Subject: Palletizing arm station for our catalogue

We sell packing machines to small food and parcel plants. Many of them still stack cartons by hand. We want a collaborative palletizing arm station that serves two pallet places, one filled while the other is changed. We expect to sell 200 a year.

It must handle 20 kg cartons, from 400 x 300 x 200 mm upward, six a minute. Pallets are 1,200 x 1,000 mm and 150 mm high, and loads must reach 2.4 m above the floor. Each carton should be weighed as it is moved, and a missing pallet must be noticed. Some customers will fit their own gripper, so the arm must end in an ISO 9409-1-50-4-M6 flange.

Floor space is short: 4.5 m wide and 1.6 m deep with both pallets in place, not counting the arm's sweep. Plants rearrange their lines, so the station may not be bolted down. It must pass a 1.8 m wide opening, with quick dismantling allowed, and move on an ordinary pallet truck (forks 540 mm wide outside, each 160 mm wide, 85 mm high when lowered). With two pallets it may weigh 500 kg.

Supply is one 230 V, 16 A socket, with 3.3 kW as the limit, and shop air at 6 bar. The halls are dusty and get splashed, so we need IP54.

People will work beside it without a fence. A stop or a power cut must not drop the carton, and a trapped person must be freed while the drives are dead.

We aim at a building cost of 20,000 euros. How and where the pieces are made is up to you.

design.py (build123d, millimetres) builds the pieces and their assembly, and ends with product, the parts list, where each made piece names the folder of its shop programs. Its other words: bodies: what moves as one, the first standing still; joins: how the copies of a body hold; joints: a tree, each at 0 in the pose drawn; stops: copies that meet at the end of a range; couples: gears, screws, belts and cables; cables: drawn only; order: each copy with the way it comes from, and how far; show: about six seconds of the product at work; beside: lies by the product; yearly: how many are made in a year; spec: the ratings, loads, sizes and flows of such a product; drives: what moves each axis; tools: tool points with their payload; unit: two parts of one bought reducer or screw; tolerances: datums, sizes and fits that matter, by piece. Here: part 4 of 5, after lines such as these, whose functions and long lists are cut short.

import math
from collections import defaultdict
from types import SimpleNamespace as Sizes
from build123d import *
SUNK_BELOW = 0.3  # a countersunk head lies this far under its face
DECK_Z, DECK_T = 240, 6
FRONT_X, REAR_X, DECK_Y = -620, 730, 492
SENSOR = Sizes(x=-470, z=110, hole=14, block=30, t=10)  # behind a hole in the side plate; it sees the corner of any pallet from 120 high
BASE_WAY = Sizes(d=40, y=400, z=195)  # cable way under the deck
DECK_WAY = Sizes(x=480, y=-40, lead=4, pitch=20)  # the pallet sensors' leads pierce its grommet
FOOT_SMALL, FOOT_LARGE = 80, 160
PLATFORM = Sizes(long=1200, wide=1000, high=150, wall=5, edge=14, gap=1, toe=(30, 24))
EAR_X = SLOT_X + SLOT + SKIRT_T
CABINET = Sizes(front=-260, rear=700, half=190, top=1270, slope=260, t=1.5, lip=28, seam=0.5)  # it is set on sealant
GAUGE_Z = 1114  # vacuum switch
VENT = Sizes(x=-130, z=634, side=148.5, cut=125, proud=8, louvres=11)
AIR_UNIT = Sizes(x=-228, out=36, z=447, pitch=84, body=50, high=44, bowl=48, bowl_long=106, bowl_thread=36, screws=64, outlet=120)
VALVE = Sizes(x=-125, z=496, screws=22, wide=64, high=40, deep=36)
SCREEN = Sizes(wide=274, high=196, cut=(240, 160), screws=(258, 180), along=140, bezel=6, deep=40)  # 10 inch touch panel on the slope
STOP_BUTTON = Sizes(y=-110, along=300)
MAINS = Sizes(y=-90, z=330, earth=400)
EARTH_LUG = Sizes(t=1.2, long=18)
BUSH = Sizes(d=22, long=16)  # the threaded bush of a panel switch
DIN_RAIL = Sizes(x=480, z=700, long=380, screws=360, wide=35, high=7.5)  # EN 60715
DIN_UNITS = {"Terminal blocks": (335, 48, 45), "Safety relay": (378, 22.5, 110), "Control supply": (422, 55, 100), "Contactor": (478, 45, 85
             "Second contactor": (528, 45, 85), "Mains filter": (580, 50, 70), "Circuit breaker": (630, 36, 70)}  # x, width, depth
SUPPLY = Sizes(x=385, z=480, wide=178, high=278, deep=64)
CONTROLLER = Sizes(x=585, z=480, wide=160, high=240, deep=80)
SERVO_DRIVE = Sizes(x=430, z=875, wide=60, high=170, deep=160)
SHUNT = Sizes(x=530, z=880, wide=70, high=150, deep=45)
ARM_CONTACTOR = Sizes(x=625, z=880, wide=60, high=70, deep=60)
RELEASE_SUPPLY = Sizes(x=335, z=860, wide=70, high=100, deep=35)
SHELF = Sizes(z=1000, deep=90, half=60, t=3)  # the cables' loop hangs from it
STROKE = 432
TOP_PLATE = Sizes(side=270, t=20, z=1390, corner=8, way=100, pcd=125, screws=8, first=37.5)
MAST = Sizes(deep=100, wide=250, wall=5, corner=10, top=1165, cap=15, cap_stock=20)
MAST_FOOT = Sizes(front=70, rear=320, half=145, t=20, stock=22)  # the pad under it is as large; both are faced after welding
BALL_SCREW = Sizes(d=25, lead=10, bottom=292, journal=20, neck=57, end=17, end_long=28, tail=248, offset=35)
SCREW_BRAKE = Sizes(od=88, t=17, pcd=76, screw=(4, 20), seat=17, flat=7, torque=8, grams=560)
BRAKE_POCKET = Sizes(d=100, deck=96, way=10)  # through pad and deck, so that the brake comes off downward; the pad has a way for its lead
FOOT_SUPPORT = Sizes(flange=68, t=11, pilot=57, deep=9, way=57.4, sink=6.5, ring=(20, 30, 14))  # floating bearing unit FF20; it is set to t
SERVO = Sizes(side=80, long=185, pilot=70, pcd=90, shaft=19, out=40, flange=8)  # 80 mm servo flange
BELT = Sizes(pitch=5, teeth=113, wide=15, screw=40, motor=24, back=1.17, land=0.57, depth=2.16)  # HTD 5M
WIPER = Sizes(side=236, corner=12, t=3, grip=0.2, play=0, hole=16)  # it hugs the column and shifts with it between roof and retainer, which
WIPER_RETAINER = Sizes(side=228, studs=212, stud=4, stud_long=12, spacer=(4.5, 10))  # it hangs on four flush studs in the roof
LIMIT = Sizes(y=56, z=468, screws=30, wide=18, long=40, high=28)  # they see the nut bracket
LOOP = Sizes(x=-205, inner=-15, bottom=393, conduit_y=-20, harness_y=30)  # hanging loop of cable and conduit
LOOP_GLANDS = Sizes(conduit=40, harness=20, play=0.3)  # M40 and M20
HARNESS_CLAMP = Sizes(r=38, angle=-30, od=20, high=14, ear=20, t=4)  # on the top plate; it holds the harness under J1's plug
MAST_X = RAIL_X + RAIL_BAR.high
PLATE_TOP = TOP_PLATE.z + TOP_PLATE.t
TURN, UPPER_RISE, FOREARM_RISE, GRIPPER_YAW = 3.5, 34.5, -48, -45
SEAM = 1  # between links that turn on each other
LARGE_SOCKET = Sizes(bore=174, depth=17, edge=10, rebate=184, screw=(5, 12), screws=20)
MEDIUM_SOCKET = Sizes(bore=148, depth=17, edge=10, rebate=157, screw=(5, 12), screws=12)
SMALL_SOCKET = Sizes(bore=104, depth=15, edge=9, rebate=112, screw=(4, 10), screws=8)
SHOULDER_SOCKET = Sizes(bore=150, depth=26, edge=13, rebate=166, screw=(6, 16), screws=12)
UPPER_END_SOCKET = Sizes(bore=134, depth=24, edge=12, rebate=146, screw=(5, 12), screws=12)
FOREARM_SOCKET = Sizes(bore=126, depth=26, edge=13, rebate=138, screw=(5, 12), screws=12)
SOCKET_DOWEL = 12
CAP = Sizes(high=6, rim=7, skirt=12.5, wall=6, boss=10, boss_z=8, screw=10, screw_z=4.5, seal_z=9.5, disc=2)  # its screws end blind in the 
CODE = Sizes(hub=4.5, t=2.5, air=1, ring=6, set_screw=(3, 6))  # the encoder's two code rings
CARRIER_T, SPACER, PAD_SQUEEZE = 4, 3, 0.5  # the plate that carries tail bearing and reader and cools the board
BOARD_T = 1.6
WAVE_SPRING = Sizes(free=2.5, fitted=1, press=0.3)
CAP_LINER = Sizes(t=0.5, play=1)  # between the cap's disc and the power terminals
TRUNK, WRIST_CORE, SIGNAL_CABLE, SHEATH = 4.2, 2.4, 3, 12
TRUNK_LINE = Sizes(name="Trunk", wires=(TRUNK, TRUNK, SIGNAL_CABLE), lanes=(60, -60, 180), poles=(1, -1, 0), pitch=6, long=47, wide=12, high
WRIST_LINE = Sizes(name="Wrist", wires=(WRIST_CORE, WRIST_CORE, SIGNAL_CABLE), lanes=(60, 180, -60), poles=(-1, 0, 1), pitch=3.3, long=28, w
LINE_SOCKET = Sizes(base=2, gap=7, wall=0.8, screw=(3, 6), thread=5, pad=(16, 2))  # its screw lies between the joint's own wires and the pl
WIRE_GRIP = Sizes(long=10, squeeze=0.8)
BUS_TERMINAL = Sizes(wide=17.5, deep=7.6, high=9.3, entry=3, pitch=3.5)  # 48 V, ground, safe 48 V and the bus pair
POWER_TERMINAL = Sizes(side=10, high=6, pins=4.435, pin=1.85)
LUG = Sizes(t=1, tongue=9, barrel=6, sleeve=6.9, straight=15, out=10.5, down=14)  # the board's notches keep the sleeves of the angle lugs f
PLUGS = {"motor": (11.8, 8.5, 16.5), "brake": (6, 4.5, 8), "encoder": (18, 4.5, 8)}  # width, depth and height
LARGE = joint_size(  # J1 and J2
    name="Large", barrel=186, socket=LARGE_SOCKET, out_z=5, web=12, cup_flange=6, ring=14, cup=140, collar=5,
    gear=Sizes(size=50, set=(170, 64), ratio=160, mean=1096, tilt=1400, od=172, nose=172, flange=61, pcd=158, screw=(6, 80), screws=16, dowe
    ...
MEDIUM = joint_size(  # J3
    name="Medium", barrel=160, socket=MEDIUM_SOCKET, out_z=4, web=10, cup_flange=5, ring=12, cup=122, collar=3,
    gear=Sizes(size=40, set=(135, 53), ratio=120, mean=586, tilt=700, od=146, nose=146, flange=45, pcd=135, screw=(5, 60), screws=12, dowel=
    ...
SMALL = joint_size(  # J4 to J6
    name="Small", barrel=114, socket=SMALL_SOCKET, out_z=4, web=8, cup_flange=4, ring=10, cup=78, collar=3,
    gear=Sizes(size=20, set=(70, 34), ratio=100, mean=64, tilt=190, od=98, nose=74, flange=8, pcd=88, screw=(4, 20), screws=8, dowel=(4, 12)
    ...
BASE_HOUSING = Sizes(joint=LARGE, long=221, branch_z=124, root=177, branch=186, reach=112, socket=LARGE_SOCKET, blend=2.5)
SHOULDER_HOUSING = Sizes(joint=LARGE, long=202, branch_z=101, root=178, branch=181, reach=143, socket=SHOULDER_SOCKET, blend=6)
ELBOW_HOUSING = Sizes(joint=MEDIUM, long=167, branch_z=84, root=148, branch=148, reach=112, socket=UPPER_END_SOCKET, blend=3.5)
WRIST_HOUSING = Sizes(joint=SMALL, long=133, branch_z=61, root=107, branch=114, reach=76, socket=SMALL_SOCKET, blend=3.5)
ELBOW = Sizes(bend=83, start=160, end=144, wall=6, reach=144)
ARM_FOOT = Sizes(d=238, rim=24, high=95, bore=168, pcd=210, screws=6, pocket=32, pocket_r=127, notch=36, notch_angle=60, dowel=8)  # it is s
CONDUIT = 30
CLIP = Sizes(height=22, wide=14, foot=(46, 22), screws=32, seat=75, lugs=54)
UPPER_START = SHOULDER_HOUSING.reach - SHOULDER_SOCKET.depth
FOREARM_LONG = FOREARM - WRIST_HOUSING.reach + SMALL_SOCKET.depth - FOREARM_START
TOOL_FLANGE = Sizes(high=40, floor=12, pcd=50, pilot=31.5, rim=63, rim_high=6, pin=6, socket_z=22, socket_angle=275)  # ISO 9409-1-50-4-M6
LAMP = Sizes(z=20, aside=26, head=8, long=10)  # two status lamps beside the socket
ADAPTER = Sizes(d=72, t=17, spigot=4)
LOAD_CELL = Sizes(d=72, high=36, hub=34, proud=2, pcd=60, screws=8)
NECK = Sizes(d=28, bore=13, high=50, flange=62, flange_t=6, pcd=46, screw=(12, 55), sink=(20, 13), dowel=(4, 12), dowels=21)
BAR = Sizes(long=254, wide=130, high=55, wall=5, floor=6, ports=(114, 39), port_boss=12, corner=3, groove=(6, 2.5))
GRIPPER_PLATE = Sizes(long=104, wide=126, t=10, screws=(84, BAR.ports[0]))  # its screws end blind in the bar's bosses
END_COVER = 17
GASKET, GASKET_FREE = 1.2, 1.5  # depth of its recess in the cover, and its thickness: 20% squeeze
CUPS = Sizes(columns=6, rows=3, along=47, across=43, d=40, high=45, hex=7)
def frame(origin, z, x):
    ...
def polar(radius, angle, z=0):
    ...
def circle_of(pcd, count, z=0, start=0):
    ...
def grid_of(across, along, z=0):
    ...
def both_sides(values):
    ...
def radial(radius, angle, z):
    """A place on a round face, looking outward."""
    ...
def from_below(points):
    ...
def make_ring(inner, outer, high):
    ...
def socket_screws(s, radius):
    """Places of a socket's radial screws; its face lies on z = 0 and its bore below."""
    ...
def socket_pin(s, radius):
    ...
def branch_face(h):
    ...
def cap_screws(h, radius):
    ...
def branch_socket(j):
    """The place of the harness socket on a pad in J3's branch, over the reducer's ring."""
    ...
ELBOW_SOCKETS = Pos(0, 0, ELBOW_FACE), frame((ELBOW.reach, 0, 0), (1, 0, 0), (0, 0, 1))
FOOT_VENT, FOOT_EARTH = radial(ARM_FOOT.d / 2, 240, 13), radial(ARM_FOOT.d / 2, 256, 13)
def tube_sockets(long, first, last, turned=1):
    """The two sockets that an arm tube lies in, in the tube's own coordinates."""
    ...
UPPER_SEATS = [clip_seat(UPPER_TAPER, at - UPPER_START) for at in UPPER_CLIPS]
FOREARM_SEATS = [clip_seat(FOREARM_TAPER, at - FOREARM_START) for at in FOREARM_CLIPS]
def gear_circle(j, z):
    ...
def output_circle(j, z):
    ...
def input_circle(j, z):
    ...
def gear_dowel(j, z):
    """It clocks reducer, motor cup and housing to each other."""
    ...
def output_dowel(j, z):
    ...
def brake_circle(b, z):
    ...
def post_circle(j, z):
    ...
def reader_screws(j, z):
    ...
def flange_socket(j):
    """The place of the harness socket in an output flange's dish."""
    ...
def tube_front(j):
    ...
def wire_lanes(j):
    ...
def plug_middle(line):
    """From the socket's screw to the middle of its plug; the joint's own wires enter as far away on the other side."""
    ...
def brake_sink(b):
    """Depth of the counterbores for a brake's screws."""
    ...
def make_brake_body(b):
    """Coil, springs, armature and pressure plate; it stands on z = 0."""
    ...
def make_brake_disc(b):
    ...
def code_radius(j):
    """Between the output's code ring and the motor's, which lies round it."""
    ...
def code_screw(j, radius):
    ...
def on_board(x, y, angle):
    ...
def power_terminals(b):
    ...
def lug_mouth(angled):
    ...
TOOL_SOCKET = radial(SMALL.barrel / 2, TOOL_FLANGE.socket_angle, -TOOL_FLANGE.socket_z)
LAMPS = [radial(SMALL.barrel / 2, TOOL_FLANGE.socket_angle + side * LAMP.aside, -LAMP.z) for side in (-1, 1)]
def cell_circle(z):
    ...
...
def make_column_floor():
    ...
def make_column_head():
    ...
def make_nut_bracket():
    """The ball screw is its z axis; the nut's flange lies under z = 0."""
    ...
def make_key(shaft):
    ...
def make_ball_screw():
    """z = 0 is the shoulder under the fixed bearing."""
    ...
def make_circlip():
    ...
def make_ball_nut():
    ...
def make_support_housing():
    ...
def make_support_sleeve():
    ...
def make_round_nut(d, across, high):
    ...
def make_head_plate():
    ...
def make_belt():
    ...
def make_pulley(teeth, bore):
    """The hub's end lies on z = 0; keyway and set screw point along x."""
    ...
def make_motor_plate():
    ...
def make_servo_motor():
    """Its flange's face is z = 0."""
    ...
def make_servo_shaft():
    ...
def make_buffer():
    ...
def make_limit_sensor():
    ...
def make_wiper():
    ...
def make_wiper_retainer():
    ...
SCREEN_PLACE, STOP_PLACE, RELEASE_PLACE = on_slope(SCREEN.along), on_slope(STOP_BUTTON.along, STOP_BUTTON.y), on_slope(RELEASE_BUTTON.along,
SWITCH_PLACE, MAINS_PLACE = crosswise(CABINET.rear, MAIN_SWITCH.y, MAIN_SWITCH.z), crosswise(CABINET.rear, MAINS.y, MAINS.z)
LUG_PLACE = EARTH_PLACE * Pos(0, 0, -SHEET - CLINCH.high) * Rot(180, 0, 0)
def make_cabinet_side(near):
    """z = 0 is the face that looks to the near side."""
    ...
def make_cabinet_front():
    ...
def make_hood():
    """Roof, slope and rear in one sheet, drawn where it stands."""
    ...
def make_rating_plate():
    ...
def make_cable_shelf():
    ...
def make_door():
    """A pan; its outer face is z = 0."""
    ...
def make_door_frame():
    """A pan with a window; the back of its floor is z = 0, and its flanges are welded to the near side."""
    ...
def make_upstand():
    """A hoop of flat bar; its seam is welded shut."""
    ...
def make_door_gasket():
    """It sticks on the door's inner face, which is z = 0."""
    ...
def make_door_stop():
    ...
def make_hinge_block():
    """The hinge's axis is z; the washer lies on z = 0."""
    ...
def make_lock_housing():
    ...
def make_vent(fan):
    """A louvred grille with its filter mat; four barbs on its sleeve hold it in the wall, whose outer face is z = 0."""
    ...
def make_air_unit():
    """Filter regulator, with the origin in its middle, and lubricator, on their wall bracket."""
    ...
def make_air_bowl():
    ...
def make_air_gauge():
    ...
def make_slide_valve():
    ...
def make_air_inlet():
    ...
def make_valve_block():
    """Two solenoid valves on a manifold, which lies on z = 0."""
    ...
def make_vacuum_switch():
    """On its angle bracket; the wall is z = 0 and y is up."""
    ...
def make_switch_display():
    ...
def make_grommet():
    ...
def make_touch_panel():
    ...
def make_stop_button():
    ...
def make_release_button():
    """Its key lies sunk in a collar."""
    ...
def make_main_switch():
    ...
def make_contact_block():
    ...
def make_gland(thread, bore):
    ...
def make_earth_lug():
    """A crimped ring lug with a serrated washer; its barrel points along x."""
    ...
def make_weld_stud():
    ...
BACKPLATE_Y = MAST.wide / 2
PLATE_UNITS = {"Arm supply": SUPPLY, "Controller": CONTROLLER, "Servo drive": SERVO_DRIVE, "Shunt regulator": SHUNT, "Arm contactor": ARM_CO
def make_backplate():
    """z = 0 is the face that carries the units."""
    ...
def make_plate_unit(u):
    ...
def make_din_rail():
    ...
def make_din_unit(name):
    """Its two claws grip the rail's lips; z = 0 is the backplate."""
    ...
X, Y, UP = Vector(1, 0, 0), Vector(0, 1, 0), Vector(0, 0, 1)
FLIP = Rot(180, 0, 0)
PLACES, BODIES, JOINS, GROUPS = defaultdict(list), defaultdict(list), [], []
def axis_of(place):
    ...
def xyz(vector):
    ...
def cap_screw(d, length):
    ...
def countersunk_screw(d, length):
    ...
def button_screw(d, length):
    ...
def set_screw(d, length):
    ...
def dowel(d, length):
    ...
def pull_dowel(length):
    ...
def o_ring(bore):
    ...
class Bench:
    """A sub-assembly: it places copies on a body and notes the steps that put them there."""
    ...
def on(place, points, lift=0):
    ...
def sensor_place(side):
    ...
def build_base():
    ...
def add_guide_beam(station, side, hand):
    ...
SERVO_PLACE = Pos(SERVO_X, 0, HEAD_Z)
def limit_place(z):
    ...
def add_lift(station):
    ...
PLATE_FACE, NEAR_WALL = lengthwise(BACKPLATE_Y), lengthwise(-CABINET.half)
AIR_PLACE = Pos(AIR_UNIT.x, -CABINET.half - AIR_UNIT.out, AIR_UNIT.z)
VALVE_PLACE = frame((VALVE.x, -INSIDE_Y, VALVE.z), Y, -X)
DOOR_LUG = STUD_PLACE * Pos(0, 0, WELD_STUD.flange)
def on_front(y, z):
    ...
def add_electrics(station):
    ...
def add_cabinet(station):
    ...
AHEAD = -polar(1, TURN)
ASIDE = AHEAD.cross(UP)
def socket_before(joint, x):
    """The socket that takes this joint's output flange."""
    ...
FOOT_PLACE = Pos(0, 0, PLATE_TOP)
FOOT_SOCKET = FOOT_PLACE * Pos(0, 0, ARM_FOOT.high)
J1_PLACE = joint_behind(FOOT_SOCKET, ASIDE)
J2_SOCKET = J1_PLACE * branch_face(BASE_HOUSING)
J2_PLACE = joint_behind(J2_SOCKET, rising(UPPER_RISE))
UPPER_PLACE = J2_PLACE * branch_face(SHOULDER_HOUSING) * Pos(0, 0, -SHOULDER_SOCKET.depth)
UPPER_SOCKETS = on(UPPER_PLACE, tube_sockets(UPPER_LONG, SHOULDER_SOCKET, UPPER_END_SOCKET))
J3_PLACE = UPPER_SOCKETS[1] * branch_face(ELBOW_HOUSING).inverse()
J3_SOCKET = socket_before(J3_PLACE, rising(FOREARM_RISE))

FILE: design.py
ELBOW_PLACE = J3_SOCKET * ELBOW_SOCKETS[0].inverse()
FOREARM_PLACE = ELBOW_PLACE * ELBOW_SOCKETS[1] * Pos(0, 0, -FOREARM_SOCKET.depth)
FOREARM_SOCKETS = on(FOREARM_PLACE, tube_sockets(FOREARM_LONG, FOREARM_SOCKET, SMALL_SOCKET, -1))
J4_PLACE = FOREARM_SOCKETS[1] * branch_face(WRIST_HOUSING).inverse()
J4_SOCKET = socket_before(J4_PLACE, -AHEAD)
J5_PLACE = J4_SOCKET * branch_face(WRIST_HOUSING).inverse()
J5_SOCKET = socket_before(J5_PLACE, UP)
J6_PLACE = J5_SOCKET * branch_face(WRIST_HOUSING).inverse()
TOOL_PLACE = socket_before(J6_PLACE, polar(1, GRIPPER_YAW))


def axis(name, piece, housing, at, socket, link, output, range):
    """link carries the housing, output the output flange."""
    return Sizes(name=name, piece=piece, housing=housing, size=housing.joint, at=at, socket=socket, link=link, output=output, range=range, rotor=f"{name} rotor")


# These are the arm's own ranges; its encoders count turns. In the station the controller keeps it off cabinet and deck, and for the conduit's sake holds
# J1 within -135 and 145, which takes in both pallet places, and J6 within 180 either way. With a carton the cups stay within 30 degrees of straight down
AXES = J1, J2, J3, J4, J5, J6 = (
    axis("J1", "Base housing", BASE_HOUSING, J1_PLACE, FOOT_SOCKET, "shoulder", "carriage", [-360, 360]),
    axis("J2", "Shoulder housing", SHOULDER_HOUSING, J2_PLACE, J2_SOCKET, "upper arm", "shoulder", [-70, 180]),
    axis("J3", "Elbow housing", ELBOW_HOUSING, J3_PLACE, J3_SOCKET, "upper arm", "forearm", [-78, 242]),
    axis("J4", "Wrist housing", WRIST_HOUSING, J4_PLACE, J4_SOCKET, "forearm", "wrist 1", [-228, 132]),
    axis("J5", "Wrist housing", WRIST_HOUSING, J5_PLACE, J5_SOCKET, "wrist 1", "wrist 2", [-360, 360]),
    axis("J6", "Wrist housing", WRIST_HOUSING, J6_PLACE, TOOL_PLACE, "wrist 2", "hand", [-360, 360]))


def on_top(a, place):
    return a.at * Pos(0, 0, a.size.board_z + BOARD_T) * on_board(*place)


def plug_place(a, kind):
    return a.at * Pos(0, 0, a.size.board_z) * on_board(*a.size.board.plugs[kind]) * FLIP


def lug_places(a, kind):
    return [on_top(a, place) * Pos(0, 0, POWER_TERMINAL.high) for place in a.size.board.power[kind]]


def socket_place(a):
    return a.socket * Pos(0, 0, SEAM) * flange_socket(a.size)


BRANCH_SOCKET = J3_PLACE * branch_socket(MEDIUM)


def fit_line_socket(bench, line, at, body):
    """The lead that ends in its plug is long enough to be plugged before the spigot goes in."""
    bench.unit([(f"{line.name} socket", at, body), (f"{line.name} plug", at, body)], axis_of(at), 50)
    bench.drive_in(cap_screw(*LINE_SOCKET.screw), [at * Pos(0, 0, LINE_SOCKET.base)], 50, body)


def pin_socket(bench, s, at, host, body):
    """The dowel is pressed in first, and leads the spigot in by its slot."""
    bench.drive_in(pull_dowel(SOCKET_DOWEL), [at * socket_pin(s, s.rebate / 2 - SUNK_BELOW - SOCKET_DOWEL)], 20, body, press=host)


def build_joint(a):
    """One joint module, built from its reducer to its cap, and wired on the bench; it comes apart the same way. All screws of arm, lift and gripper are set with medium threadlocker."""
    j, g, b, at, out = a.size, a.size.gear, a.size.board, a.at, a.socket * Pos(0, 0, SEAM)
    rear, named, pin = axis_of(at), lambda part: f"{j.name} {part}", dowel(*g.dowel)

    cup = Bench(f"{a.name} stator", a.link)
    shell = cup.fit(named("motor cup"), at)
    cup.fit(pin, at * Pos(gear_dowel(j, j.seat_z - j.proud)), -rear, 20, press=shell)
    cup.fit(named("wave spring"), at * Pos(0, 0, j.floor_z + j.bearing[2] - WAVE_SPRING.press), -rear, 120)
    seat = at * Pos(0, 0, j.floor_z)
    inner, outer = cup.unit([(named("bearing inner ring"), seat, a.rotor), (named("bearing outer ring"), seat)], -rear, 120)
    a.stator = cup.fit(named("stator"), at, -rear, 120, glue=shell)

    core, back = Bench(f"{a.name} drive", a.link), at * Pos(0, 0, j.back_z)
    _, a.flexspline, a.generator = core.unit([(named("reducer"), at), (named("reducer output"), out, a.output), (named("wave generator"), at, a.rotor)])
    shaft = core.fit(named("rotor shaft"), at, rear, 20, a.rotor)
    core.drive_in(cap_screw(*g.end_screw), on(at, input_circle(j, j.stack_end)), 100, a.rotor)
    a.magnets = core.fit(named("rotor"), at, rear, 90, a.rotor, glue=shaft)
    core.take(cup, rear, 140)
    JOINS.append([inner, shaft, "press"])
    core.unit([(named("brake"), back), (named("brake disc"), back, a.rotor)], rear, 30)
    core.drive_in(cap_screw(*j.brake.screw), on(back, brake_circle(j.brake, j.brake.t - brake_sink(j.brake))), 30)
    core.fit(named("motor code ring"), at, rear, 20, a.rotor)
    core.drive_in(set_screw(*CODE.set_screw), [at * code_screw(j, j.brake.flat - 0.02 + CODE.set_screw[1])], 15, a.rotor)
    core.drive_in(f"Post M3x{j.post}", on(at, post_circle(j, j.back_z)), 30)

    output = Bench(f"{a.name} output", a.output)
    plate = output.fit(named("output flange"), out)
    output.fit(pin, out * Pos(output_dowel(j, j.out_z + j.proud - g.dowel[1])), rear, 20, press=plate)

    probe, seat = Bench(f"{a.name} tube", a.output), Pos(0, 0, j.carrier_z)
    tube = probe.fit(named("output tube"), out)
    probe.fit(named("output code ring"), out, rear, 20, glue=tube)
    inner, _ = probe.unit([(named("tail bearing inner ring"), out * seat), (named("tail bearing outer ring"), at * seat, a.link)], rear, 15)
    JOINS.append([inner, tube, "press"])

    carrier = Bench(f"{a.name} carrier", a.link)
    plate = carrier.fit(named("carrier"), at * seat)
    carrier.fit(named("encoder reader"), at, -rear, 15)
    carrier.drive_in(button_screw(3, 5), on(at, from_below(reader_screws(j, j.carrier_z - BOARD_T))), 15)
    for place in b.pads:
        carrier.fit(f"{b.name} heat pad", at * seat * Pos(0, 0, CARRIER_T) * on_board(*place), rear, 10, glue=plate)

    guide = Bench(f"{a.name} guide", a.link)
    liner = guide.fit(named("harness guide"), at)
    guide.fit(named("fixed wire grip"), at * seat * Pos(0, 0, -WIRE_GRIP.long), rear, 25, press=liner)

    board = Bench(f"{a.name} board", a.link)
    pcb = board.fit(f"{b.name} drive board", at * Pos(0, 0, j.board_z))
    for kind in b.plugs:
        board.fit(f"{kind.capitalize()} plug", plug_place(a, kind), -rear, 20, solder=pcb)
    for place in (b.link, b.centre):
        board.fit("Bus terminal", on_top(a, place), rear, 20, solder=pcb)
    for x, y, _ in power_terminals(b):
        board.fit("Power terminal", on_top(a, (x, y, 0)), rear, 20, solder=pcb)

    joint = Bench(a.name, a.link)
    housing = joint.fit(a.piece, at)
    pin_socket(joint, a.housing.socket, at * branch_face(a.housing), housing, a.link)
    joint.take(core, -rear, j.board_z + 10)
    joint.drive_in(cap_screw(*g.screw), on(at, from_below(gear_circle(j, j.seat_z - g.flange))), g.screw[1] + 30)
    joint.fit(named("lip seal"), at, -rear, 15, press=housing)
    joint.take(output, -rear, 30)
    joint.drive_in(cap_screw(*g.out_screw), on(out, from_below(output_circle(j, j.out_z - j.web))), 40, a.output)
    joint.take(probe, rear, a.housing.long + 20)
    joint.drive_in(named("tube nut"), [out * Pos(0, 0, j.out_z - j.web) * FLIP], 20, a.output)
    if j.ledge:
        joint.fit("Ledge heat pad", at * Pos(0, 0, j.ledge_z), rear, 70, glue=housing)
    joint.take(carrier, rear, 70)
    joint.drive_in("Board spacer", on(at, post_circle(j, j.board_z - SPACER)))
    joint.take(guide, rear, a.housing.long + 20)
    joint.fit(named("turning wire grip"), at * Pos(0, 0, tube_front(j)), -rear, 25, a.output, press=tube)
    joint.take(board, rear, 70)
    joint.drive_in(cap_screw(3, 16), on(at, post_circle(j, j.board_z + BOARD_T)))
    fit_line_socket(joint, j.line, socket_place(a), a.output)
    if a is J3:
        fit_line_socket(joint, TRUNK_LINE, BRANCH_SOCKET, a.link)
    close_joint(joint, a)
    return joint


def close_joint(bench, a):
    """The module's own wires are made fast from the cap's end and tested; then the cap goes on, and stays on when the module is changed."""
    j, rear = a.size, axis_of(a.at)
    for kind in j.board.power:
        if kind != "centre" or a is not J3:  # there the wrists are fed through the fuse
            lug = "Straight lug" if kind == "centre" else "Angle lug"
            for at in lug_places(a, kind):
                bench.unit([(lug, at), (f"{lug} sleeve", at)], rear, 50)
            bench.drive_in(button_screw(4, 6), [at * Pos(0, 0, LUG.t) for at in lug_places(a, kind)], 50, a.link)
    cap, end = Bench(f"{a.name} cap", a.link), a.at * Pos(0, 0, a.housing.long)
    ring = cap.fit(f"{j.name} cap ring", end)
    disc = cap.fit(f"{j.name} cap disc", end * Pos(0, 0, CAP.high - CAP.disc), rear, 10, glue=ring)
    if j.board.power:
        cap.fit(f"{j.name} cap liner", end * Pos(0, 0, CAP.high - CAP.disc - CAP_LINER.t), -rear, 30, glue=disc)
    cap.stretch_on(o_ring(j.bore), end * Pos(0, 0, -CAP.seal_z))
    bench.take(cap, rear, 30)
    bench.drive_in(countersunk_screw(3, CAP.screw), on(a.at, cap_screws(a.housing, j.barrel / 2 - SUNK_BELOW)), 20, a.link)


def close_socket(bench, s, at, band, body):
    """The radial screws, and the band over them."""
    bench.drive_in(countersunk_screw(*s.screw), on(at, socket_screws(s, s.rebate / 2 - SUNK_BELOW)), 25, body)
    bench.stretch_on(band, at, body)


def build_pinned(piece, at, body, *sockets):
    """A piece with the dowels of its sockets, which are (sizes, place)."""
    bench = Bench(piece.lower(), body)
    host = bench.fit(piece, at)
    for s, place in sockets:
        pin_socket(bench, s, place, host, body)
    return bench


def build_tube(piece, at, seats, body):
    tube = Bench(piece.lower(), body)
    tube.fit(piece, at)
    for seat in on(at, seats):
        tube.fit("Conduit clip", seat, axis_of(seat), 20)
        tube.drive_in(countersunk_screw(4, 16), on(seat, [(x, 0) for x in both_sides([CLIP.screws / 2])], 5 - SUNK_BELOW), 50)
    return tube


def add_arm(station):
    station.fit("Top plate", Pos(0, 0, TOP_PLATE.z), UP, 60, "carriage")
    station.drive_in(cap_screw(10, 35), on(FOOT_PLACE, COLUMN_SCREWS), 60, "carriage")
    station.drive_in(dowel(ARM_FOOT.dowel, 20), on(FOOT_PLACE, circle_of(ARM_FOOT.pcd, 2), -9), 30, "carriage", press="Top plate-1")
    station.fit("Notch grommet", FOOT_PLACE * Rot(0, 0, ARM_FOOT.notch_angle), UP, 60, "carriage")
    station.fit("Harness clamp", FOOT_PLACE * CLAMP_PLACE, UP, 30, "carriage")
    station.drive_in(cap_screw(4, 12), on(FOOT_PLACE, [CLAMP_SCREW], HARNESS_CLAMP.t), 30, "carriage")
    station.take(build_pinned("Arm foot", FOOT_PLACE, "carriage", (LARGE_SOCKET, FOOT_SOCKET)), UP)
    station.drive_in(cap_screw(10, 40), on(FOOT_PLACE, circle_of(ARM_FOOT.pcd, ARM_FOOT.screws, ARM_FOOT.rim, 30)), 90, "carriage")
    station.drive_in("Vent plug", [FOOT_PLACE * FOOT_VENT], 20, "carriage")
    station.drive_in(cap_screw(4, 8), [FOOT_PLACE * FOOT_EARTH], 20, "carriage")

    station.take(build_joint(J1), UP)
    close_socket(station, LARGE_SOCKET, FOOT_SOCKET, "Large band", "carriage")
    station.take(build_joint(J2), ASIDE)
    close_socket(station, LARGE_SOCKET, J2_SOCKET, "Large band", "shoulder")
    station.take(build_tube("Upper arm tube", UPPER_PLACE, UPPER_SEATS, "upper arm"), axis_of(UPPER_PLACE))
    close_socket(station, SHOULDER_SOCKET, UPPER_SOCKETS[0], "Shoulder collar", "upper arm")
    station.take(build_joint(J3), axis_of(UPPER_PLACE))
    close_socket(station, UPPER_END_SOCKET, UPPER_SOCKETS[1], "Upper end collar", "upper arm")
    station.take(build_pinned("Elbow", ELBOW_PLACE, "forearm", (MEDIUM_SOCKET, J3_SOCKET), (FOREARM_SOCKET, FOREARM_SOCKETS[0])), -ASIDE)
    close_socket(station, MEDIUM_SOCKET, J3_SOCKET, "Medium band", "forearm")
    station.take(build_tube("Forearm tube", FOREARM_PLACE, FOREARM_SEATS, "forearm"), axis_of(FOREARM_PLACE))
    close_socket(station, FOREARM_SOCKET, FOREARM_SOCKETS[0], "Forearm collar", "forearm")
    station.take(build_joint(J4), axis_of(FOREARM_PLACE))
    close_socket(station, SMALL_SOCKET, FOREARM_SOCKETS[1], "Small band", "forearm")
    station.take(build_joint(J5), ASIDE)
    close_socket(station, SMALL_SOCKET, J4_SOCKET, "Small band", "wrist 1")
    station.take(build_joint(J6), AHEAD)
    close_socket(station, SMALL_SOCKET, J5_SOCKET, "Small band", "wrist 2")
    tool = build_pinned("Tool flange", TOOL_PLACE, "hand", (SMALL_SOCKET, TOOL_PLACE))
    tool.drive_in("Tool socket", [TOOL_PLACE * TOOL_SOCKET], 20)
    tool.drive_in("Status lamp", on(TOOL_PLACE, LAMPS), 20)
    station.take(tool, -UP)
    close_socket(station, SMALL_SOCKET, TOOL_PLACE, "Light ring", "hand")


# ---------------------------------------------------------------- gripper
ADAPTER_PLACE = TOOL_PLACE * Pos(0, 0, -TOOL_FLANGE.high)
CELL_PLACE = ADAPTER_PLACE * Pos(0, 0, -ADAPTER.t)
NECK_PLACE = CELL_PLACE * Pos(0, 0, -LOAD_CELL.high - LOAD_CELL.proud)
GRIPPER_PLACE = NECK_PLACE * Pos(0, 0, -NECK.high)
BAR_PLACE = GRIPPER_PLACE * Pos(0, 0, -GRIPPER_PLATE.t - BAR.high / 2)
BAR_ENDS = [BAR_PLACE * frame((side * BAR.long / 2, 0, 0), X * side, Y * side) for side in (1, -1)]
AIR_PORTS = on(BAR_ENDS[0] * Pos(0, 0, GASKET), air_ports())
TOOL_POINT = (BAR_PLACE * Pos(0, 0, -BAR.high / 2 - CUPS.hex - CUPS.high)).position


def add_gripper(station):
    hand = Bench("gripper", "hand")
    hand.fit("Gripper bar", BAR_PLACE)
    for end, cover in zip(BAR_ENDS, ("Inlet cover", "Outlet cover")):
        if cover == "Outlet cover":
            hand.fit("Ejector", BAR_ENDS[0] * Pos(0, 0, -BAR.long / 2), axis_of(end), BAR.long + 30)
        hand.fit("Gripper gasket", end, axis_of(end), 30)
        hand.fit(cover, end * Pos(0, 0, GASKET), axis_of(end), 30)
        hand.drive_in(cap_screw(5, 30), on(end, grid_of(*BAR.ports), GASKET + END_COVER))
    hand.drive_in("Push-in fitting", AIR_PORTS, 20)
    for at in on(BAR_PLACE, cup_places(-BAR.high / 2)):
        hand.unit([("Cup stem", at), ("Suction cup", at * Pos(0, 0, -CUPS.hex))], -UP, 70)

    stalk = Bench("stalk", "hand")
    neck = stalk.fit("Neck", NECK_PLACE)
    stalk.drive_in(dowel(*NECK.dowel), on(NECK_PLACE, circle_of(NECK.dowels, 2, -NECK.dowel[1] / 2)), 20, press=neck)
    stalk.fit("Gripper plate", GRIPPER_PLACE, -UP)
    stalk.drive_in(button_screw(6, 14), on(GRIPPER_PLACE, circle_of(NECK.pcd, 4, NECK.flange_t)))

    station.drive_in(dowel(TOOL_FLANGE.pin, 16), [ADAPTER_PLACE * Pos(TOOL_FLANGE.pcd / 2, 0, 7.5) * FLIP], 30, "hand", press="Tool flange-1")
    station.fit("Tool adapter", ADAPTER_PLACE, -UP, 40, "hand")
    station.drive_in(cap_screw(6, 20), on(ADAPTER_PLACE, from_below(circle_of(TOOL_FLANGE.pcd, 4, 7 - ADAPTER.t, 45))), 40, "hand")
    station.fit("Load cell", CELL_PLACE, -UP, 40, "hand")
    station.drive_in(cap_screw(5, 40), on(CELL_PLACE, from_below(cell_circle(5.5 - LOAD_CELL.high))), 60, "hand")
    station.take(stalk, -UP)
    station.drive_in(cap_screw(*NECK.screw), [GRIPPER_PLACE * Pos(0, 0, NECK.sink[1]) * FLIP], 90, "hand")
    station.take(hand, -UP)
    for at in on(GRIPPER_PLACE, grid_of(*GRIPPER_PLATE.screws)):  # from the side, under the wrist
        station.reach_in(cap_screw(5, 18), at, UP * 28, Y * math.copysign(200, (at.position - GRIPPER_PLACE.position).Y), body="hand")


PLUG_PLACE = frame((REAR_X + 160, MAINS.y + 190, 25), Y, UP)  # it lies on the floor behind the base


def build_station():
    station = Bench("station")
    station.take(build_base())
    add_guide_beam(station, -1, "near")
    add_guide_beam(station, 1, "far")
    add_lift(station)
    add_electrics(station)
    add_cabinet(station)
    add_arm(station)
    add_gripper(station)
    station.fit("Mains plug", PLUG_PLACE, UP)
    for side in (-1, 1):
        station.fit("Platform", Pos(EAR_X + PLATFORM.gap + PLATFORM.wide / 2, side * (DECK_Y + PLATFORM.gap + PLATFORM.long / 2), 0), UP, 300)
    return GROUPS + station.steps


ORDER = build_station()


# ================================================================ cables and air lines
def laid(d, finish, *corners, body="frame", radius=None):
    """A cable along straight runs, with its corners rounded. A corner is a point, or (body, point) where the body changes."""
    points = []
    for corner in corners:
        if isinstance(corner, tuple) and isinstance(corner[0], str):
            body, corner = corner
        points.append((body, Vector(corner)))
    ways = [(b - a).normalized() for (_, a), (_, b) in zip(points, points[1:])]
    through = [(*points[0], ways[0])]
    for (body, corner), before, after in zip(points[1:], ways, ways[1:]):
        lead = (radius or 3.2 * d) * math.tan(math.radians(before.get_angle(after)) / 2)
        through += [(body, corner - before * lead, before), (body, corner + after * lead, after)]
    through.append((*points[-1], ways[-1]))
    return cable(d, finish, through)


def cable(d, finish, through):
    kept = [p for p, before in zip(through, [None] + through) if before is None or (p[1] - before[1]).length > 1]
    return {"d": d, "finish": finish, "through": [[body, xyz(at), xyz(way.normalized())] for body, at, way in kept]}


def spot(place, x=0, y=0, z=0):
    return (place * Pos(x, y, z)).position


def plug_mouth(a, kind, y=0):
    return spot(plug_place(a, kind), 0, y, PLUGS[kind][2])


def joint_leads(a):
    """Motor, brake and encoder. The leads of the plugs lie slack round a post."""
    j, rear = a.size, axis_of(a.at)
    round_at = lambda radius, angle, z: spot(a.at, *polar(radius, angle, z))
    slack, low, winding = j.board.pcd / 2 + 9, j.back_z + 6, j.stack_end + j.motor.winding
    under = lambda mouth, z: mouth + rear * (z - (mouth - a.at.position).dot(rear))
    brake, encoder, encoder_z = plug_mouth(a, "brake"), plug_mouth(a, "encoder"), j.carrier_z - 7
    leads = [laid(1.5, "blue plastic", round_at(j.brake.od / 2, 20, low), round_at(slack, 20, low), round_at(slack, 47, low), under(brake, low), brake, body=a.link),
             laid(1.5, "grey plastic", round_at(code_radius(j) + CODE.ring + 1, -20, j.carrier_z - BOARD_T / 2), round_at(slack, -20, encoder_z), round_at(slack, -47, encoder_z),
                  under(encoder, encoder_z), encoder, body=a.link)]
    for k, angle in enumerate(j.lead_angles):
        start = round_at(j.lead_r, angle, winding)
        if j.board.power:
            lug = (lug_places(a, "motor")[k] * lug_mouth(True)).position
            leads.append(cable(j.lead, "black rubber", [(a.link, start, rear), (a.link, round_at(j.lead_r, angle, j.back_z + 1), rear), (a.link, lug, rear)]))
        else:
            mouth = plug_mouth(a, "motor", 4 * (1 - k))
            leads.append(laid(j.lead, "black rubber", start, round_at(j.lead_r, angle, low), round_at(slack + 4 - 2 * k, 130, low), round_at(slack + 4 - 2 * k, 152, low), under(mouth, low), mouth, body=a.link))
    return leads


def wire_end(a, end, k, trunk):
    """Where the k-th wire of the harness (48 V, ground, signals) leaves a board's link or centre terminal."""
    if trunk and k < 2:
        return lug_places(a, end)[k] * lug_mouth(end == "link")
    t = BUS_TERMINAL
    return on_top(a, getattr(a.size.board, end)) * radial(t.deep / 2, 0, t.entry) * Pos(0, t.pitch * (2, 1, -1)[k], 0)


def local(a, place):
    return (a.at.inverse() * place).position


def pole(line, at, k, plug):
    """Where the k-th wire leaves the plug, or the socket, at this place."""
    y = plug_middle(line) + line.pitch * line.poles[k]
    return at * (Pos(0, y, line.high + line.plug) if plug else Pos(0, -y, line.high))


def through_tube(a, k):
    """From the centre terminal through both grips of the output tube, and in a bow to the socket on the flange."""
    j, lane = a.size, wire_lanes(a.size)[k]
    start, end = local(a, wire_end(a, "centre", k, j.line is TRUNK_LINE)), local(a, pole(j.line, socket_place(a), k, False))
    front = tube_front(j)
    bow = min(front, end.Z) - 3.2 * j.line.wires[k] - 0.1
    along = lambda z: spot(a.at, lane.X, lane.Y, z)
    return [(a.link, spot(a.at, *start)), along(start.Z), along(j.carrier_z - WIRE_GRIP.long), (a.output, along(front + WIRE_GRIP.long)), along(bow), spot(a.at, end.X, end.Y, bow), spot(a.at, *end)]

def toward_branch(a, k, z, trunk=False, y=None):
    """From the link terminal down through the board's notch, to the height z behind the motor cup."""
    start = local(a, wire_end(a, "link", k, trunk))
    x = start.X if trunk and k < 2 else a.size.board.notches[0][1] + 2 * SIGNAL_CABLE
    top = [spot(a.at, x, start.Y, start.Z)] * (x > start.X)
    return [(a.link, spot(a.at, *start)), *top, spot(a.at, x, start.Y if y is None else y, z)]


def to_neighbour(a, k, other):
    """From the link terminal to the plug on the flange of the other joint, which lies in this one's branch."""
    line = other.size.line
    end = local(a, pole(line, socket_place(other), k, True))
    if line is TRUNK_LINE:
        return [*toward_branch(a, k, end.Z, True), spot(a.at, end.X - 10, end.Y, end.Z), spot(a.at, *end)]
    return [*toward_branch(a, k, end.Z, y=end.Y), spot(a.at, *end)]


def along_upper_arm(k):
    """From J2's link terminal to the plug in J3's branch."""
    behind, end = LARGE.back_z + 8, pole(TRUNK_LINE, BRANCH_SOCKET, k, True)
    y = local(J2, wire_end(J2, "link", k, True)).Y / 2
    return [*toward_branch(J2, k, behind, True), spot(J2.at, LARGE.bore / 2, y, behind), spot(J2.at, UPPER_START + 100, y, SHOULDER_HOUSING.branch_z), spot(end, 0, 0, 100), end.position]


def to_branch_socket(k):
    """From J3's link terminal over the motor cup, and in a bow to the socket in its branch."""
    behind, end = MEDIUM.back_z + 9, local(J3, pole(TRUNK_LINE, BRANCH_SOCKET, k, False))
    return [*toward_branch(J3, k, behind, True), spot(J3.at, end.X + 15, end.Y, behind), spot(J3.at, end.X + 15, end.Y, end.Z), spot(J3.at, *end)]


def along_forearm(k):
    """From J4's link terminal through forearm and elbow to the plug on J3's flange."""
    behind, end = SMALL.back_z + 5, pole(WRIST_LINE, socket_place(J3), k, True)
    y = local(J4, wire_end(J4, "link", k, False)).Y
    return [*toward_branch(J4, k, behind), spot(J4.at, SMALL.bore / 2 + 3, y, behind), spot(J4.at, WRIST_HOUSING.reach + 80, y, WRIST_HOUSING.branch_z),
            spot(ELBOW_PLACE, ELBOW.reach, y, 0), spot(end, 0, 0, ELBOW.bend - 20), end.position]


def terminal(name, dx=0, dz=0):
    if name in PLATE_UNITS:
        u = PLATE_UNITS[name]
        return Vector(u.x + dx, BACKPLATE_Y - u.deep, u.z + dz)
    x, _, deep = DIN_UNITS[name]
    return Vector(x + dx, BACKPLATE_Y - deep, DIN_RAIL.z + dz)


def before(point, y):
    return Vector(point.X, y, point.Z)


def wire(d, finish, start, end, y):
    """Between two units, in the plane y before the backplate."""
    return laid(d, finish, start, before(start, y), before(end, y), end)


def to_unit(d, finish, corners, end, y):
    return laid(d, finish, *corners, before(end, y), end)


MAINS_LEAD, POWER_LEAD, SIGNAL_LEAD, EARTH_LEAD = "black rubber", "red plastic", "grey plastic", "green plastic"
HIGH, LOW = 34, -34  # terminal rows of the units on the rail
SWITCH_TERMINALS = [spot(SWITCH_PLACE, 0, dz, -BUSH.long - 42) for dz in (-12, 12)]
STOP_TERMINAL, RELEASE_TERMINAL = (spot(at, 0, 0, -BUSH.long - 42) for at in (STOP_PLACE, RELEASE_PLACE))
LOW_RUN = -MAST_FOOT.half + 10, 310  # (y, z) of the cables that pass the mast


def to_front(k):
    """The k-th cable along the near side, past the mast."""
    y, z = LOW_RUN
    return Vector(-120, y - 14, z + 10 * k), Vector(400 + 10 * k, y - 14, z + 10 * k)


def cabinet_wiring():
    brake = spot(SCREW_BRAKE_PLACE, -SCREW_BRAKE.od / 2, 0, 10)
    rear, sensor_y, feed = Vector(CABINET.rear + 90, MAINS.y, 0), BASE_WAY.y, terminal("Terminal blocks", -14, HIGH)
    servo_socket = [spot(SERVO_PLACE, 0, -SERVO.side / 2 - 12, dz - SERVO.long) for dz in (25, 70)]
    return [
        laid(9, MAINS_LEAD, PLUG_PLACE.position, before(PLUG_PLACE.position, MAINS.y), rear + UP * 25, rear + UP * MAINS.z, (560, MAINS.y, MAINS.z), before(feed, MAINS.y), feed),
        to_unit(7, MAINS_LEAD, [SWITCH_TERMINALS[0], SWITCH_TERMINALS[0] - X * 120], terminal("Terminal blocks", 0, HIGH), -70),
        to_unit(7, MAINS_LEAD, [SWITCH_TERMINALS[1], SWITCH_TERMINALS[1] - X * 80, (562, MAINS.y, 790)], terminal("Circuit breaker", 0, HIGH), -30),
        wire(7, MAINS_LEAD, terminal("Circuit breaker", 0, LOW), terminal("Mains filter", 0, LOW), 10),
        wire(7, MAINS_LEAD, terminal("Mains filter", 10, HIGH), terminal("Second contactor", 0, HIGH), 0),
        wire(5, MAINS_LEAD, terminal("Mains filter", -12, HIGH), terminal("Control supply", 0, HIGH), -45),
        wire(7, MAINS_LEAD, terminal("Second contactor", 0, LOW), terminal("Contactor", 0, LOW), 0),
        wire(7, MAINS_LEAD, terminal("Contactor", -10, HIGH), terminal("Servo drive", 10, -70), -70),
        wire(7, MAINS_LEAD, terminal("Contactor", 10, HIGH), terminal("Arm supply", 60, 120), -25),
        wire(10, POWER_LEAD, terminal("Arm supply", 30, 120), terminal("Arm contactor", -15, -25), -12),
        wire(10, POWER_LEAD, terminal("Arm contactor", 15, -25), terminal("Controller", 68, 100), -12),
        wire(3, POWER_LEAD, terminal("Controller", -68, 100), terminal("Terminal blocks", 20, LOW), -25),
        wire(3, SIGNAL_LEAD, terminal("Safety relay", -5, 20), terminal("Arm contactor", -15, 25), -38),
        wire(4, SIGNAL_LEAD, terminal("Safety relay", 5, 20), terminal("Servo drive", -20, -45), -52),
        to_unit(3, POWER_LEAD, [brake, brake - X * 35, (brake.X - 35, -140, brake.Z), (brake.X - 35, -140, 290), (MAST_FOOT.rear + 30, -140, 290)], terminal("Servo drive", 20, 45), -140),
        wire(6, POWER_LEAD, terminal("Shunt regulator", 0, -60), terminal("Controller", -50, 100), -12),
        wire(4, POWER_LEAD, terminal("Control supply", 0, LOW), terminal("Terminal blocks", 16, LOW), -10),
        wire(4, POWER_LEAD, terminal("Terminal blocks", 6, LOW), terminal("Controller", -25, 100), -40),
        wire(3, POWER_LEAD, terminal("Terminal blocks", 16, HIGH), terminal("Safety relay", -5, HIGH), -5),
        wire(3, SIGNAL_LEAD, terminal("Safety relay", -5, LOW), terminal("Contactor", -14, LOW), -18),
        wire(3, SIGNAL_LEAD, terminal("Safety relay", 5, LOW), terminal("Second contactor", -14, LOW), -32),
        wire(4, SIGNAL_LEAD, terminal("Safety relay", 0, -20), terminal("Controller", 50, 100), -50),
        wire(3, POWER_LEAD, terminal("Terminal blocks", 8, HIGH), terminal("Servo drive", 0, -45), -60),
        to_unit(3, EARTH_LEAD, [("door", spot(DOOR_LUG, EARTH_LUG.long, 0, 2.5)), spot(DOOR_LUG, 60, 0, 2.5), ("frame", (170, -150, 520)), (70, -150, 560), (120, -140, 640)], terminal("Terminal blocks", -9, LOW), -140),
        wire(5, SIGNAL_LEAD, terminal("Controller", 0, 100), terminal("Servo drive", -10, -70), -85),
        to_unit(4, SIGNAL_LEAD, [STOP_TERMINAL, STOP_TERMINAL - axis_of(STOP_PLACE) * 40], terminal("Safety relay", 5, HIGH), STOP_BUTTON.y),
        to_unit(4, SIGNAL_LEAD, [RELEASE_TERMINAL, RELEASE_TERMINAL - axis_of(RELEASE_PLACE) * 25, (560, 40, 990), (RELEASE_SUPPLY.x + 20, -48, 990)], terminal("Release supply", 20, 40), -48),
        wire(3, POWER_LEAD, terminal("Terminal blocks", -20, 20), terminal("Release supply", -20, -40), 50),
        wire(3, POWER_LEAD, terminal("Release supply", 0, -40), terminal("Controller", -60, -100), -95),
        wire(3, POWER_LEAD, terminal("Release supply", 20, -40), terminal("Servo drive", -20, -20), -48),
        to_unit(6, SIGNAL_LEAD, [spot(SCREEN_PLACE, -60, -50, -SCREEN.deep), spot(SCREEN_PLACE, -60, -50, -SCREEN.deep - 40)], terminal("Controller", 25, 100), -60),
        to_unit(3, EARTH_LEAD, [spot(LUG_PLACE, EARTH_LUG.long, 0, 2.5), spot(LUG_PLACE, 35, 0, 2.5), spot(LUG_PLACE, 35, 0, 90)], terminal("Terminal blocks", -4, LOW), MAINS.y - 10),
        to_unit(5, SIGNAL_LEAD, [servo_socket[0], before(servo_socket[0], -80)], terminal("Servo drive", -10, 45), -80),
        to_unit(8, "orange plastic", [servo_socket[1], before(servo_socket[1], -100)], terminal("Servo drive", 10, 70), -100),
        *[to_unit(3, SIGNAL_LEAD, [spot(limit_place(z), 0, 9, 14), spot(limit_place(z), 0, 22, 14), (MAST_X - 14, LIMIT.y + 22, MAST.top + 2), (MAST_X - 14, 135, MAST.top + 2), (280, 135, MAST.top + 2), (280, 60, 1000)],
                  terminal("Servo drive", dx, 70), -55) for z, dx in ((LIMIT.z, -20), (LIMIT.z + STROKE, -10))],
        *[to_unit(DECK_WAY.lead, SIGNAL_LEAD, [spot(sensor_place(side), 0, 0, -40), (SENSOR.x, side * sensor_y, SENSOR.z), (SENSOR.x, side * sensor_y, BASE_WAY.z), (DECK_WAY.x, side * sensor_y, BASE_WAY.z),
                                   (DECK_WAY.x, DECK_WAY.y + DECK_WAY.pitch / 2 * side, BASE_WAY.z), (DECK_WAY.x, DECK_WAY.y + DECK_WAY.pitch / 2 * side, 300)], terminal("Controller", 40 + 8 * side, -100), DECK_WAY.y) for side in (-1, 1)],
        *[to_unit(2.5, finish, [spot(NEAR_WALL, VENT.x + 5 * k, VENT.z, -62), spot(NEAR_WALL, VENT.x + 5 * k, VENT.z, -85), (VENT.x + 5 * k, -105, 400), *to_front(k)], terminal("Terminal blocks", 6 * k - 14, LOW), -120)
          for k, finish in ((0, POWER_LEAD), (-1, "blue plastic"))],
        to_unit(4, SIGNAL_LEAD, [spot(VALVE_PLACE, -16, 0, VALVE.deep), spot(VALVE_PLACE, -16, 0, VALVE.deep + 30), (VALVE.x + 16, -122, 400), *to_front(1)], terminal("Controller", 0, -100), -110),
        to_unit(4, SIGNAL_LEAD, [spot(on_front(0, GAUGE_Z), 4, 0, -12), spot(on_front(0, GAUGE_Z), 4, 0, -40), (-220, -100, 1050), (-220, -100, 420), *to_front(2)], terminal("Controller", 15, -100), -100),
    ]


def hanging_loop(y, dx=0):
    """Down from the shelf and up through the column's floor."""
    radius = (LOOP.inner - LOOP.x) / 2
    z = LOOP.bottom + radius
    return [("frame", Vector(LOOP.x + dx, y, SHELF.z + 30), -UP), ("frame", Vector(LOOP.x + dx, y, SHELF.z - 30), -UP), ("frame", Vector(LOOP.x + dx, y, z), -UP),
            ("carriage", Vector(LOOP.x + radius, y, LOOP.bottom + dx), X), ("carriage", Vector(LOOP.inner - dx, y, z), UP), ("carriage", Vector(LOOP.inner - dx, y, z + 100), UP)]


def unpacked(run):
    return [(body, Vector(at), Vector(way)) for body, at, way in run["through"]]


def over_shelf(d, finish, corners, y, dx=0, high=70):
    """From a unit in the cabinet to the top of the loop."""
    return unpacked(laid(d, finish, *corners, (LOOP.x + dx, y, SHELF.z + high), (LOOP.x + dx, y, SHELF.z + 30)))[:-1]


def arm_harness():
    """48 V, ground and the signal cable (safe 48 V and the bus), from board to board through the hollow shafts, with a plug between each module and the next."""
    start, y, clamp = terminal("Controller", -25, -100), LOOP.harness_y, CLAMP_PLACE.position
    feed = over_shelf(SHEATH, MAINS_LEAD, [start, before(start, -90), *to_front(3)[::-1], (-140, -95, 440), (-140, -95, SHELF.z + 70)], y)
    climb = laid(SHEATH, MAINS_LEAD, (LOOP.inner, y, 718), clamp + UP * 1218, clamp + UP * PLATE_TOP, clamp + UP * (PLATE_TOP + 25), body="carriage")
    sheath = feed + hanging_loop(y) + unpacked(climb)
    lines, finishes = [cable(SHEATH, MAINS_LEAD, sheath)], (POWER_LEAD, "blue plastic", SIGNAL_LEAD)
    for k, (finish, thick, thin) in enumerate(zip(finishes, TRUNK_LINE.wires, WRIST_LINE.wires)):
        shift, first = polar(2.5, 120 * k), pole(TRUNK_LINE, socket_place(J1), k, True).position
        lines += [cable(thick, finish, [(body, at + shift, way) for body, at, way in sheath] + [("carriage", first, UP)]),
                  *[laid(thick, finish, *way) for way in (through_tube(J1, k), to_neighbour(J1, k, J2), through_tube(J2, k), along_upper_arm(k), to_branch_socket(k))],
                  *[laid(thin, finish, *way) for way in (through_tube(J3, k), along_forearm(k), through_tube(J4, k), to_neighbour(J5, k, J4), through_tube(J5, k), to_neighbour(J6, k, J5))]]
    socket = TOOL_PLACE * TOOL_SOCKET
    for k, up in ((1, -(WRIST_CORE + SIGNAL_CABLE) / 2), (2, 0)):  # ground and the signal cable go on to the tool socket and the lamps
        thin, last = WRIST_LINE.wires[k], pole(WRIST_LINE, socket_place(J6), k, True)
        lines += [laid(thin, finishes[k], *through_tube(J6, k)),
                  laid(thin, finishes[k], last.position, spot(last, 0, 0, 11), spot(socket, up, 0, -34), spot(socket, up, 0, -12), body="hand")]
    return [*lines,
            *[laid(1, finish, spot(lamp, up, 0, -LAMP.long), spot(lamp, up, 0, -24), spot(socket, up, 0, -24), spot(socket, up, 0, -12), body="hand")
              for lamp in on(TOOL_PLACE, LAMPS) for up, finish in ((1.2, POWER_LEAD), (-1.2, "blue plastic"))]]


def beside(origin, ahead, aside, up):
    return origin + AHEAD * ahead + ASIDE * aside + UP * up


def toward(ahead, aside, up):
    return beside(Vector(), ahead, aside, up)


def conduit_way():
    """From the column, out of the foot, in a bow that lets J1 turn, through the four clips and to the gripper in a free loop that lets J6 turn."""
    out, notch_z = polar(1, ARM_FOOT.notch_angle), PLATE_TOP + ARM_FOOT.notch / 2
    elbow, wrist = ELBOW_PLACE.position, spot(J6_PLACE, 0, 0, WRIST_HOUSING.branch_z)
    clips = lambda body, tube, seats: [(body, spot(seat, 0, 0, CLIP.height), Plane(seat).x_dir) for seat in on(tube, seats)]
    return [("carriage", out * -25 + UP * (notch_z - 200), UP), ("carriage", out * -25 + UP * (notch_z - 90), UP), ("carriage", out * 65 + UP * notch_z, out), ("carriage", out * 120 + UP * notch_z, out),
            ("carriage", Vector(260, 255, 1430), Vector(0.85, 0.5, 0)), ("shoulder", Vector(380, 350, 1543), Vector(0, 0.2, 1)), ("shoulder", Vector(255, 390, 1653), Vector(-1, 0, 0.1)),
            ("shoulder", Vector(30, 365, 1673), Vector(-1, -0.2, 0.3)), ("upper arm", Vector(-100, 310, 1768), Vector(-0.65, -0.5, 0.7)),
            *clips("upper arm", UPPER_PLACE, UPPER_SEATS),
            ("upper arm", beside(elbow, -140, 205, 20), toward(0.8, 0.15, 0.6)), ("upper arm", beside(elbow, -20, 225, 100), toward(1, 0, 0.3)),
            ("upper arm", beside(elbow, 120, 150, 88), toward(0.55, -1, -0.4)), ("forearm", beside(elbow, 168, 35, 5), toward(0.3, -0.7, -1)),
            *clips("forearm", FOREARM_PLACE, FOREARM_SEATS),
            ("forearm", beside(wrist, -155, -275, 75), toward(-0.25, -1, -1)), ("forearm", beside(wrist, -125, -405, -40), toward(-0.05, -0.75, -1)),
            ("wrist 2", beside(wrist, -145, -380, -180), toward(-0.1, 1, -0.7)), ("wrist 2", beside(wrist, -185, -235, -205), toward(0, 1, 0.1)),
            ("hand", beside(wrist, -152, -150, -180), toward(0.6, 0.7, 0.45))]


def gripper_lines():
    """The conduit, and in it the three air lines and the load cell's cable."""
    way, y = conduit_way(), LOOP.conduit_y
    lines = [cable(CONDUIT, "black plastic", hanging_loop(y) + way)]
    riser = lambda x, k: [(x, -125 + 10 * k, 560 - 10 * k), (-235, -115 + 10 * k, 600), (-235, -115 + 10 * k, SHELF.z + 65)]
    valve = [spot(VALVE_PLACE, x, 0, VALVE.deep / 2) for x in (-4, 4)]
    sources = [[spot(on_front(0, GAUGE_Z), -3, 0, -12), (LOOP.x + 6, 3, GAUGE_Z)],
               *[[at, before(at, -125 + 10 * k), *riser(at.X, k)] for k, at in enumerate(valve)]]
    for source, port, finish, shift in zip(sources, AIR_PORTS, ("blue plastic", "red plastic", "red plastic"), (Vector(6, 0, 0), Vector(-4, -4, 3), Vector(-4, 4, -3))):
        inside = [(body, at + shift, heading) for body, at, heading in hanging_loop(y) + way]
        lines.append(cable(6, finish, over_shelf(6, finish, source, y + shift.Y, shift.X) + inside + [("hand", spot(port, 0, 0, 15), -UP)]))
    start, gland = terminal("Controller", 28, -100), CELL_PLACE * CELL_GLAND
    feed = over_shelf(4, MAINS_LEAD, [start, before(start, -80), *to_front(4)[::-1], (-150, -85, 440), (-150, -85, SHELF.z + 70)], y)
    lines.append(cable(4, MAINS_LEAD, feed + hanging_loop(y) + way + [("hand", spot(gland, 0, 0, 5), -axis_of(gland))]))
    outlet = spot(AIR_PLACE, AIR_UNIT.outlet, AIR_UNIT.out + 12, 0)
    inlet = spot(VALVE_PLACE, -VALVE.wide / 2, 0, 9)
    lines.append(laid(6, "blue plastic", outlet, before(outlet, -140), (-40, -140, AIR_UNIT.z), (-40, inlet.Y, inlet.Z), inlet))
    return lines


def copies(piece, shape):
    return [place * shape for place in PLACES[piece]]


if __name__ == "__main__":
    assembly = Compound(children=[
        *copies("Deck", make_deck()),  # Deck
        *copies("Cross plate", make_cross_plate()),  # Cross plate
        *copies("Rear plate", make_rear_plate()),  # Rear plate
        *copies("Side plate", make_side_plate()),  # Side plate
        *copies("Girder", make_girder()),  # Girder
        *copies("Rib", make_rib()),  # Rib
        *copies("Front plate", make_front_plate()),  # Front plate
        *copies("Mast pad", make_mast_pad()),  # Mast pad
        *copies("Pocket cheek", make_pocket_cheek()),  # Pocket cheek
        *copies("Foot pad", make_foot_pad()),  # Foot pad
        *copies("Ear saddle", make_ear_saddle()),  # Ear saddle
        *copies("Small levelling foot", make_levelling_foot(FOOT_SMALL)),  # Small levelling foot
        *copies("Small foot sole", make_foot_sole(FOOT_SMALL)),  # Small foot sole
        *copies("Guide beam", make_guide_beam()),  # Guide beam
        *copies("Sensor block", make_sensor_block()),  # Sensor block
        *copies("Beam block", make_beam_block()),  # Beam block
        *copies("Beam cap", make_beam_cap()),  # Beam cap
        *copies("Pallet sensor", make_pallet_sensor()),  # Pallet sensor
        *copies("Large levelling foot", make_levelling_foot(FOOT_LARGE)),  # Large levelling foot
        *copies("Large foot sole", make_foot_sole(FOOT_LARGE)),  # Large foot sole
        *copies("Mast foot", make_mast_foot()),  # Mast foot
        *copies("Mast", make_mast()),  # Mast
        *copies("Mast cap", make_mast_cap()),  # Mast cap
        *copies("Rail bar", make_rail_bar()),  # Rail bar
        *copies("Profile rail", make_rail()),  # Profile rail
        *copies("Buffer", make_buffer()),  # Buffer
        *copies("Rail block", make_rail_block()),  # Rail block
        *copies("Limit sensor", make_limit_sensor()),  # Limit sensor
        *copies("Ball screw", make_ball_screw()),  # Ball screw
        *copies("Ball nut", make_ball_nut()),  # Ball nut
        *copies("Nut bracket", make_nut_bracket()),  # Nut bracket
        *copies("Foot support", make_foot_support()),  # Foot support
        *copies("Foot support inner ring", make_ring(*FOOT_SUPPORT.ring)),  # Foot support inner ring
        *copies("Circlip", make_circlip()),  # Circlip
        *copies("Screw brake", make_brake_body(SCREW_BRAKE)),  # Screw brake
        *copies("Screw brake disc", make_brake_disc(SCREW_BRAKE)),  # Screw brake disc
        *copies("Column floor", make_column_floor()),  # Column floor
        *copies("Weld nut M20", make_round_nut(LOOP_GLANDS.harness, 24, 5)),  # Weld nut M20
        *copies("Weld nut M40", make_round_nut(LOOP_GLANDS.conduit, 50, 5)),  # Weld nut M40
        *copies("Long cable bush", make_cable_bush(DECK_T)),  # Long cable bush
        *copies("Deck grommet", make_deck_grommet(BASE_WAY.d, both_sides([DECK_WAY.pitch / 2]))),  # Deck grommet
        *copies("Blanking plug", make_deck_grommet(BRAKE_POCKET.deck)),  # Blanking plug
        *copies("Hatch cover", make_hatch_cover()),  # Hatch cover
        *copies("Column", make_column()),  # Column
        *copies("Column head", make_column_head()),  # Column head
        *copies("Carriage plate", make_carriage_plate()),  # Carriage plate
        *copies("Head plate", make_head_plate()),  # Head plate
        *copies("Support housing", make_support_housing()),  # Support housing
        *copies("Support inner rings", make_support_sleeve()),  # Support inner rings
        *copies("Spindle lock nut", make_round_nut(20, 30, 8)),  # Spindle lock nut
        *copies("Key 5x5", make_key(BALL_SCREW.end)),  # Key 5x5
        *copies("Screw pulley", make_pulley(BELT.screw, BALL_SCREW.end)),  # Screw pulley
        *copies("Lift motor", make_servo_motor()),  # Lift motor
        *copies("Lift motor shaft", make_servo_shaft()),  # Lift motor shaft
        *copies("Motor plate", make_motor_plate()),  # Motor plate
        *copies("Key 6x6", make_key(SERVO.shaft)),  # Key 6x6
        *copies("Motor pulley", make_pulley(BELT.motor, SERVO.shaft)),  # Motor pulley
        *copies("Timing belt", make_belt()),  # Timing belt
        *copies("Backplate", make_backplate()),  # Backplate
        *copies("Arm supply", make_plate_unit(SUPPLY)),  # Arm supply
        *copies("Controller", make_plate_unit(CONTROLLER)),  # Controller
        *copies("Servo drive", make_plate_unit(SERVO_DRIVE)),  # Servo drive
        *copies("Shunt regulator", make_plate_unit(SHUNT)),  # Shunt regulator
        *copies("Arm contactor", make_plate_unit(ARM_CONTACTOR)),  # Arm contactor
        *copies("Release supply", make_plate_unit(RELEASE_SUPPLY)),  # Release supply
        *copies("DIN rail", make_din_rail()),  # DIN rail
        *copies("Terminal blocks", make_din_unit("Terminal blocks")),  # Terminal blocks
        *copies("Safety relay", make_din_unit("Safety relay")),  # Safety relay
        *copies("Control supply", make_din_unit("Control supply")),  # Control supply
        *copies("Contactor", make_din_unit("Contactor")),  # Contactor
        *copies("Second contactor", make_din_unit("Second contactor")),  # Second contactor
        *copies("Mains filter", make_din_unit("Mains filter")),  # Mains filter
        *copies("Circuit breaker", make_din_unit("Circuit breaker")),  # Circuit breaker
        *copies("Cabinet front", make_cabinet_front()),  # Cabinet front
        *copies("Cable shelf", make_cable_shelf()),  # Cable shelf
        *copies("Harness gland", make_gland(LOOP_GLANDS.harness, SHEATH + 0.2)),  # Harness gland
        *copies("Hood", make_hood()),  # Hood
        *copies("Column wiper", make_wiper()),  # Column wiper
        *copies("Wiper retainer", make_wiper_retainer()),  # Wiper retainer
        *copies("Wiper spacer", make_ring(*WIPER_RETAINER.spacer, WIPER.t + WIPER.play)),  # Wiper spacer
        *copies("Near side", make_cabinet_side(near=True)),  # Near side
        *copies("Door stop", make_door_stop()),  # Door stop
        *copies("Door frame", make_door_frame()),  # Door frame
        *copies("Upstand", make_upstand()),  # Upstand
        *copies("Hinge block", make_hinge_block()),  # Hinge block
        *copies("Far side", make_cabinet_side(near=False)),  # Far side
        *copies("Earth lug", make_earth_lug()),  # Earth lug
        *copies("Earth stud", make_weld_stud()),  # Earth stud
        *copies("Conduit gland", make_gland(LOOP_GLANDS.conduit, CONDUIT + 0.2)),  # Conduit gland
        *copies("Gland nut M40", make_round_nut(LOOP_GLANDS.conduit, 50, 5)),  # Gland nut M40
        *copies("Rating plate", make_rating_plate()),  # Rating plate
        *copies("Filter fan", make_vent(fan=True)),  # Filter fan
        *copies("Outlet filter", make_vent(fan=False)),  # Outlet filter
        *copies("Valve block", make_valve_block()),  # Valve block
        *copies("Air service unit", make_air_unit()),  # Air service unit
        *copies("Air bowl", make_air_bowl()),  # Air bowl
        *copies("Air gauge", make_air_gauge()),  # Air gauge
        *copies("Slide valve", make_slide_valve()),  # Slide valve
        *copies("Air inlet", make_air_inlet()),  # Air inlet
        *copies("Vacuum switch", make_vacuum_switch()),  # Vacuum switch
        *copies("Main display", make_switch_display()),  # Main display
        *copies("Set point display", make_switch_display()),  # Set point display
        *copies("Grommet", make_grommet()),  # Grommet
        *copies("Touch panel", make_touch_panel()),  # Touch panel
        *copies("Stop button", make_stop_button()),  # Stop button
        *copies("Panel nut M22", make_round_nut(BUSH.d, 27, 5)),  # Panel nut M22
        *copies("Stop button contacts", make_contact_block()),  # Stop button contacts
        *copies("Release button", make_release_button()),  # Release button
        *copies("Release button contacts", make_contact_block()),  # Release button contacts
        *copies("Main switch", make_main_switch()),  # Main switch
        *copies("Main switch contacts", make_contact_block()),  # Main switch contacts
        *copies("Mains gland", make_gland(20, 9.2)),  # Mains gland
        *copies("Gland nut M20", make_round_nut(20, 24, 5)),  # Gland nut M20
        *copies("Door", make_door()),  # Door
        *copies("Door gasket", make_door_gasket()),  # Door gasket
        *copies("Lock housing", make_lock_housing()),  # Lock housing
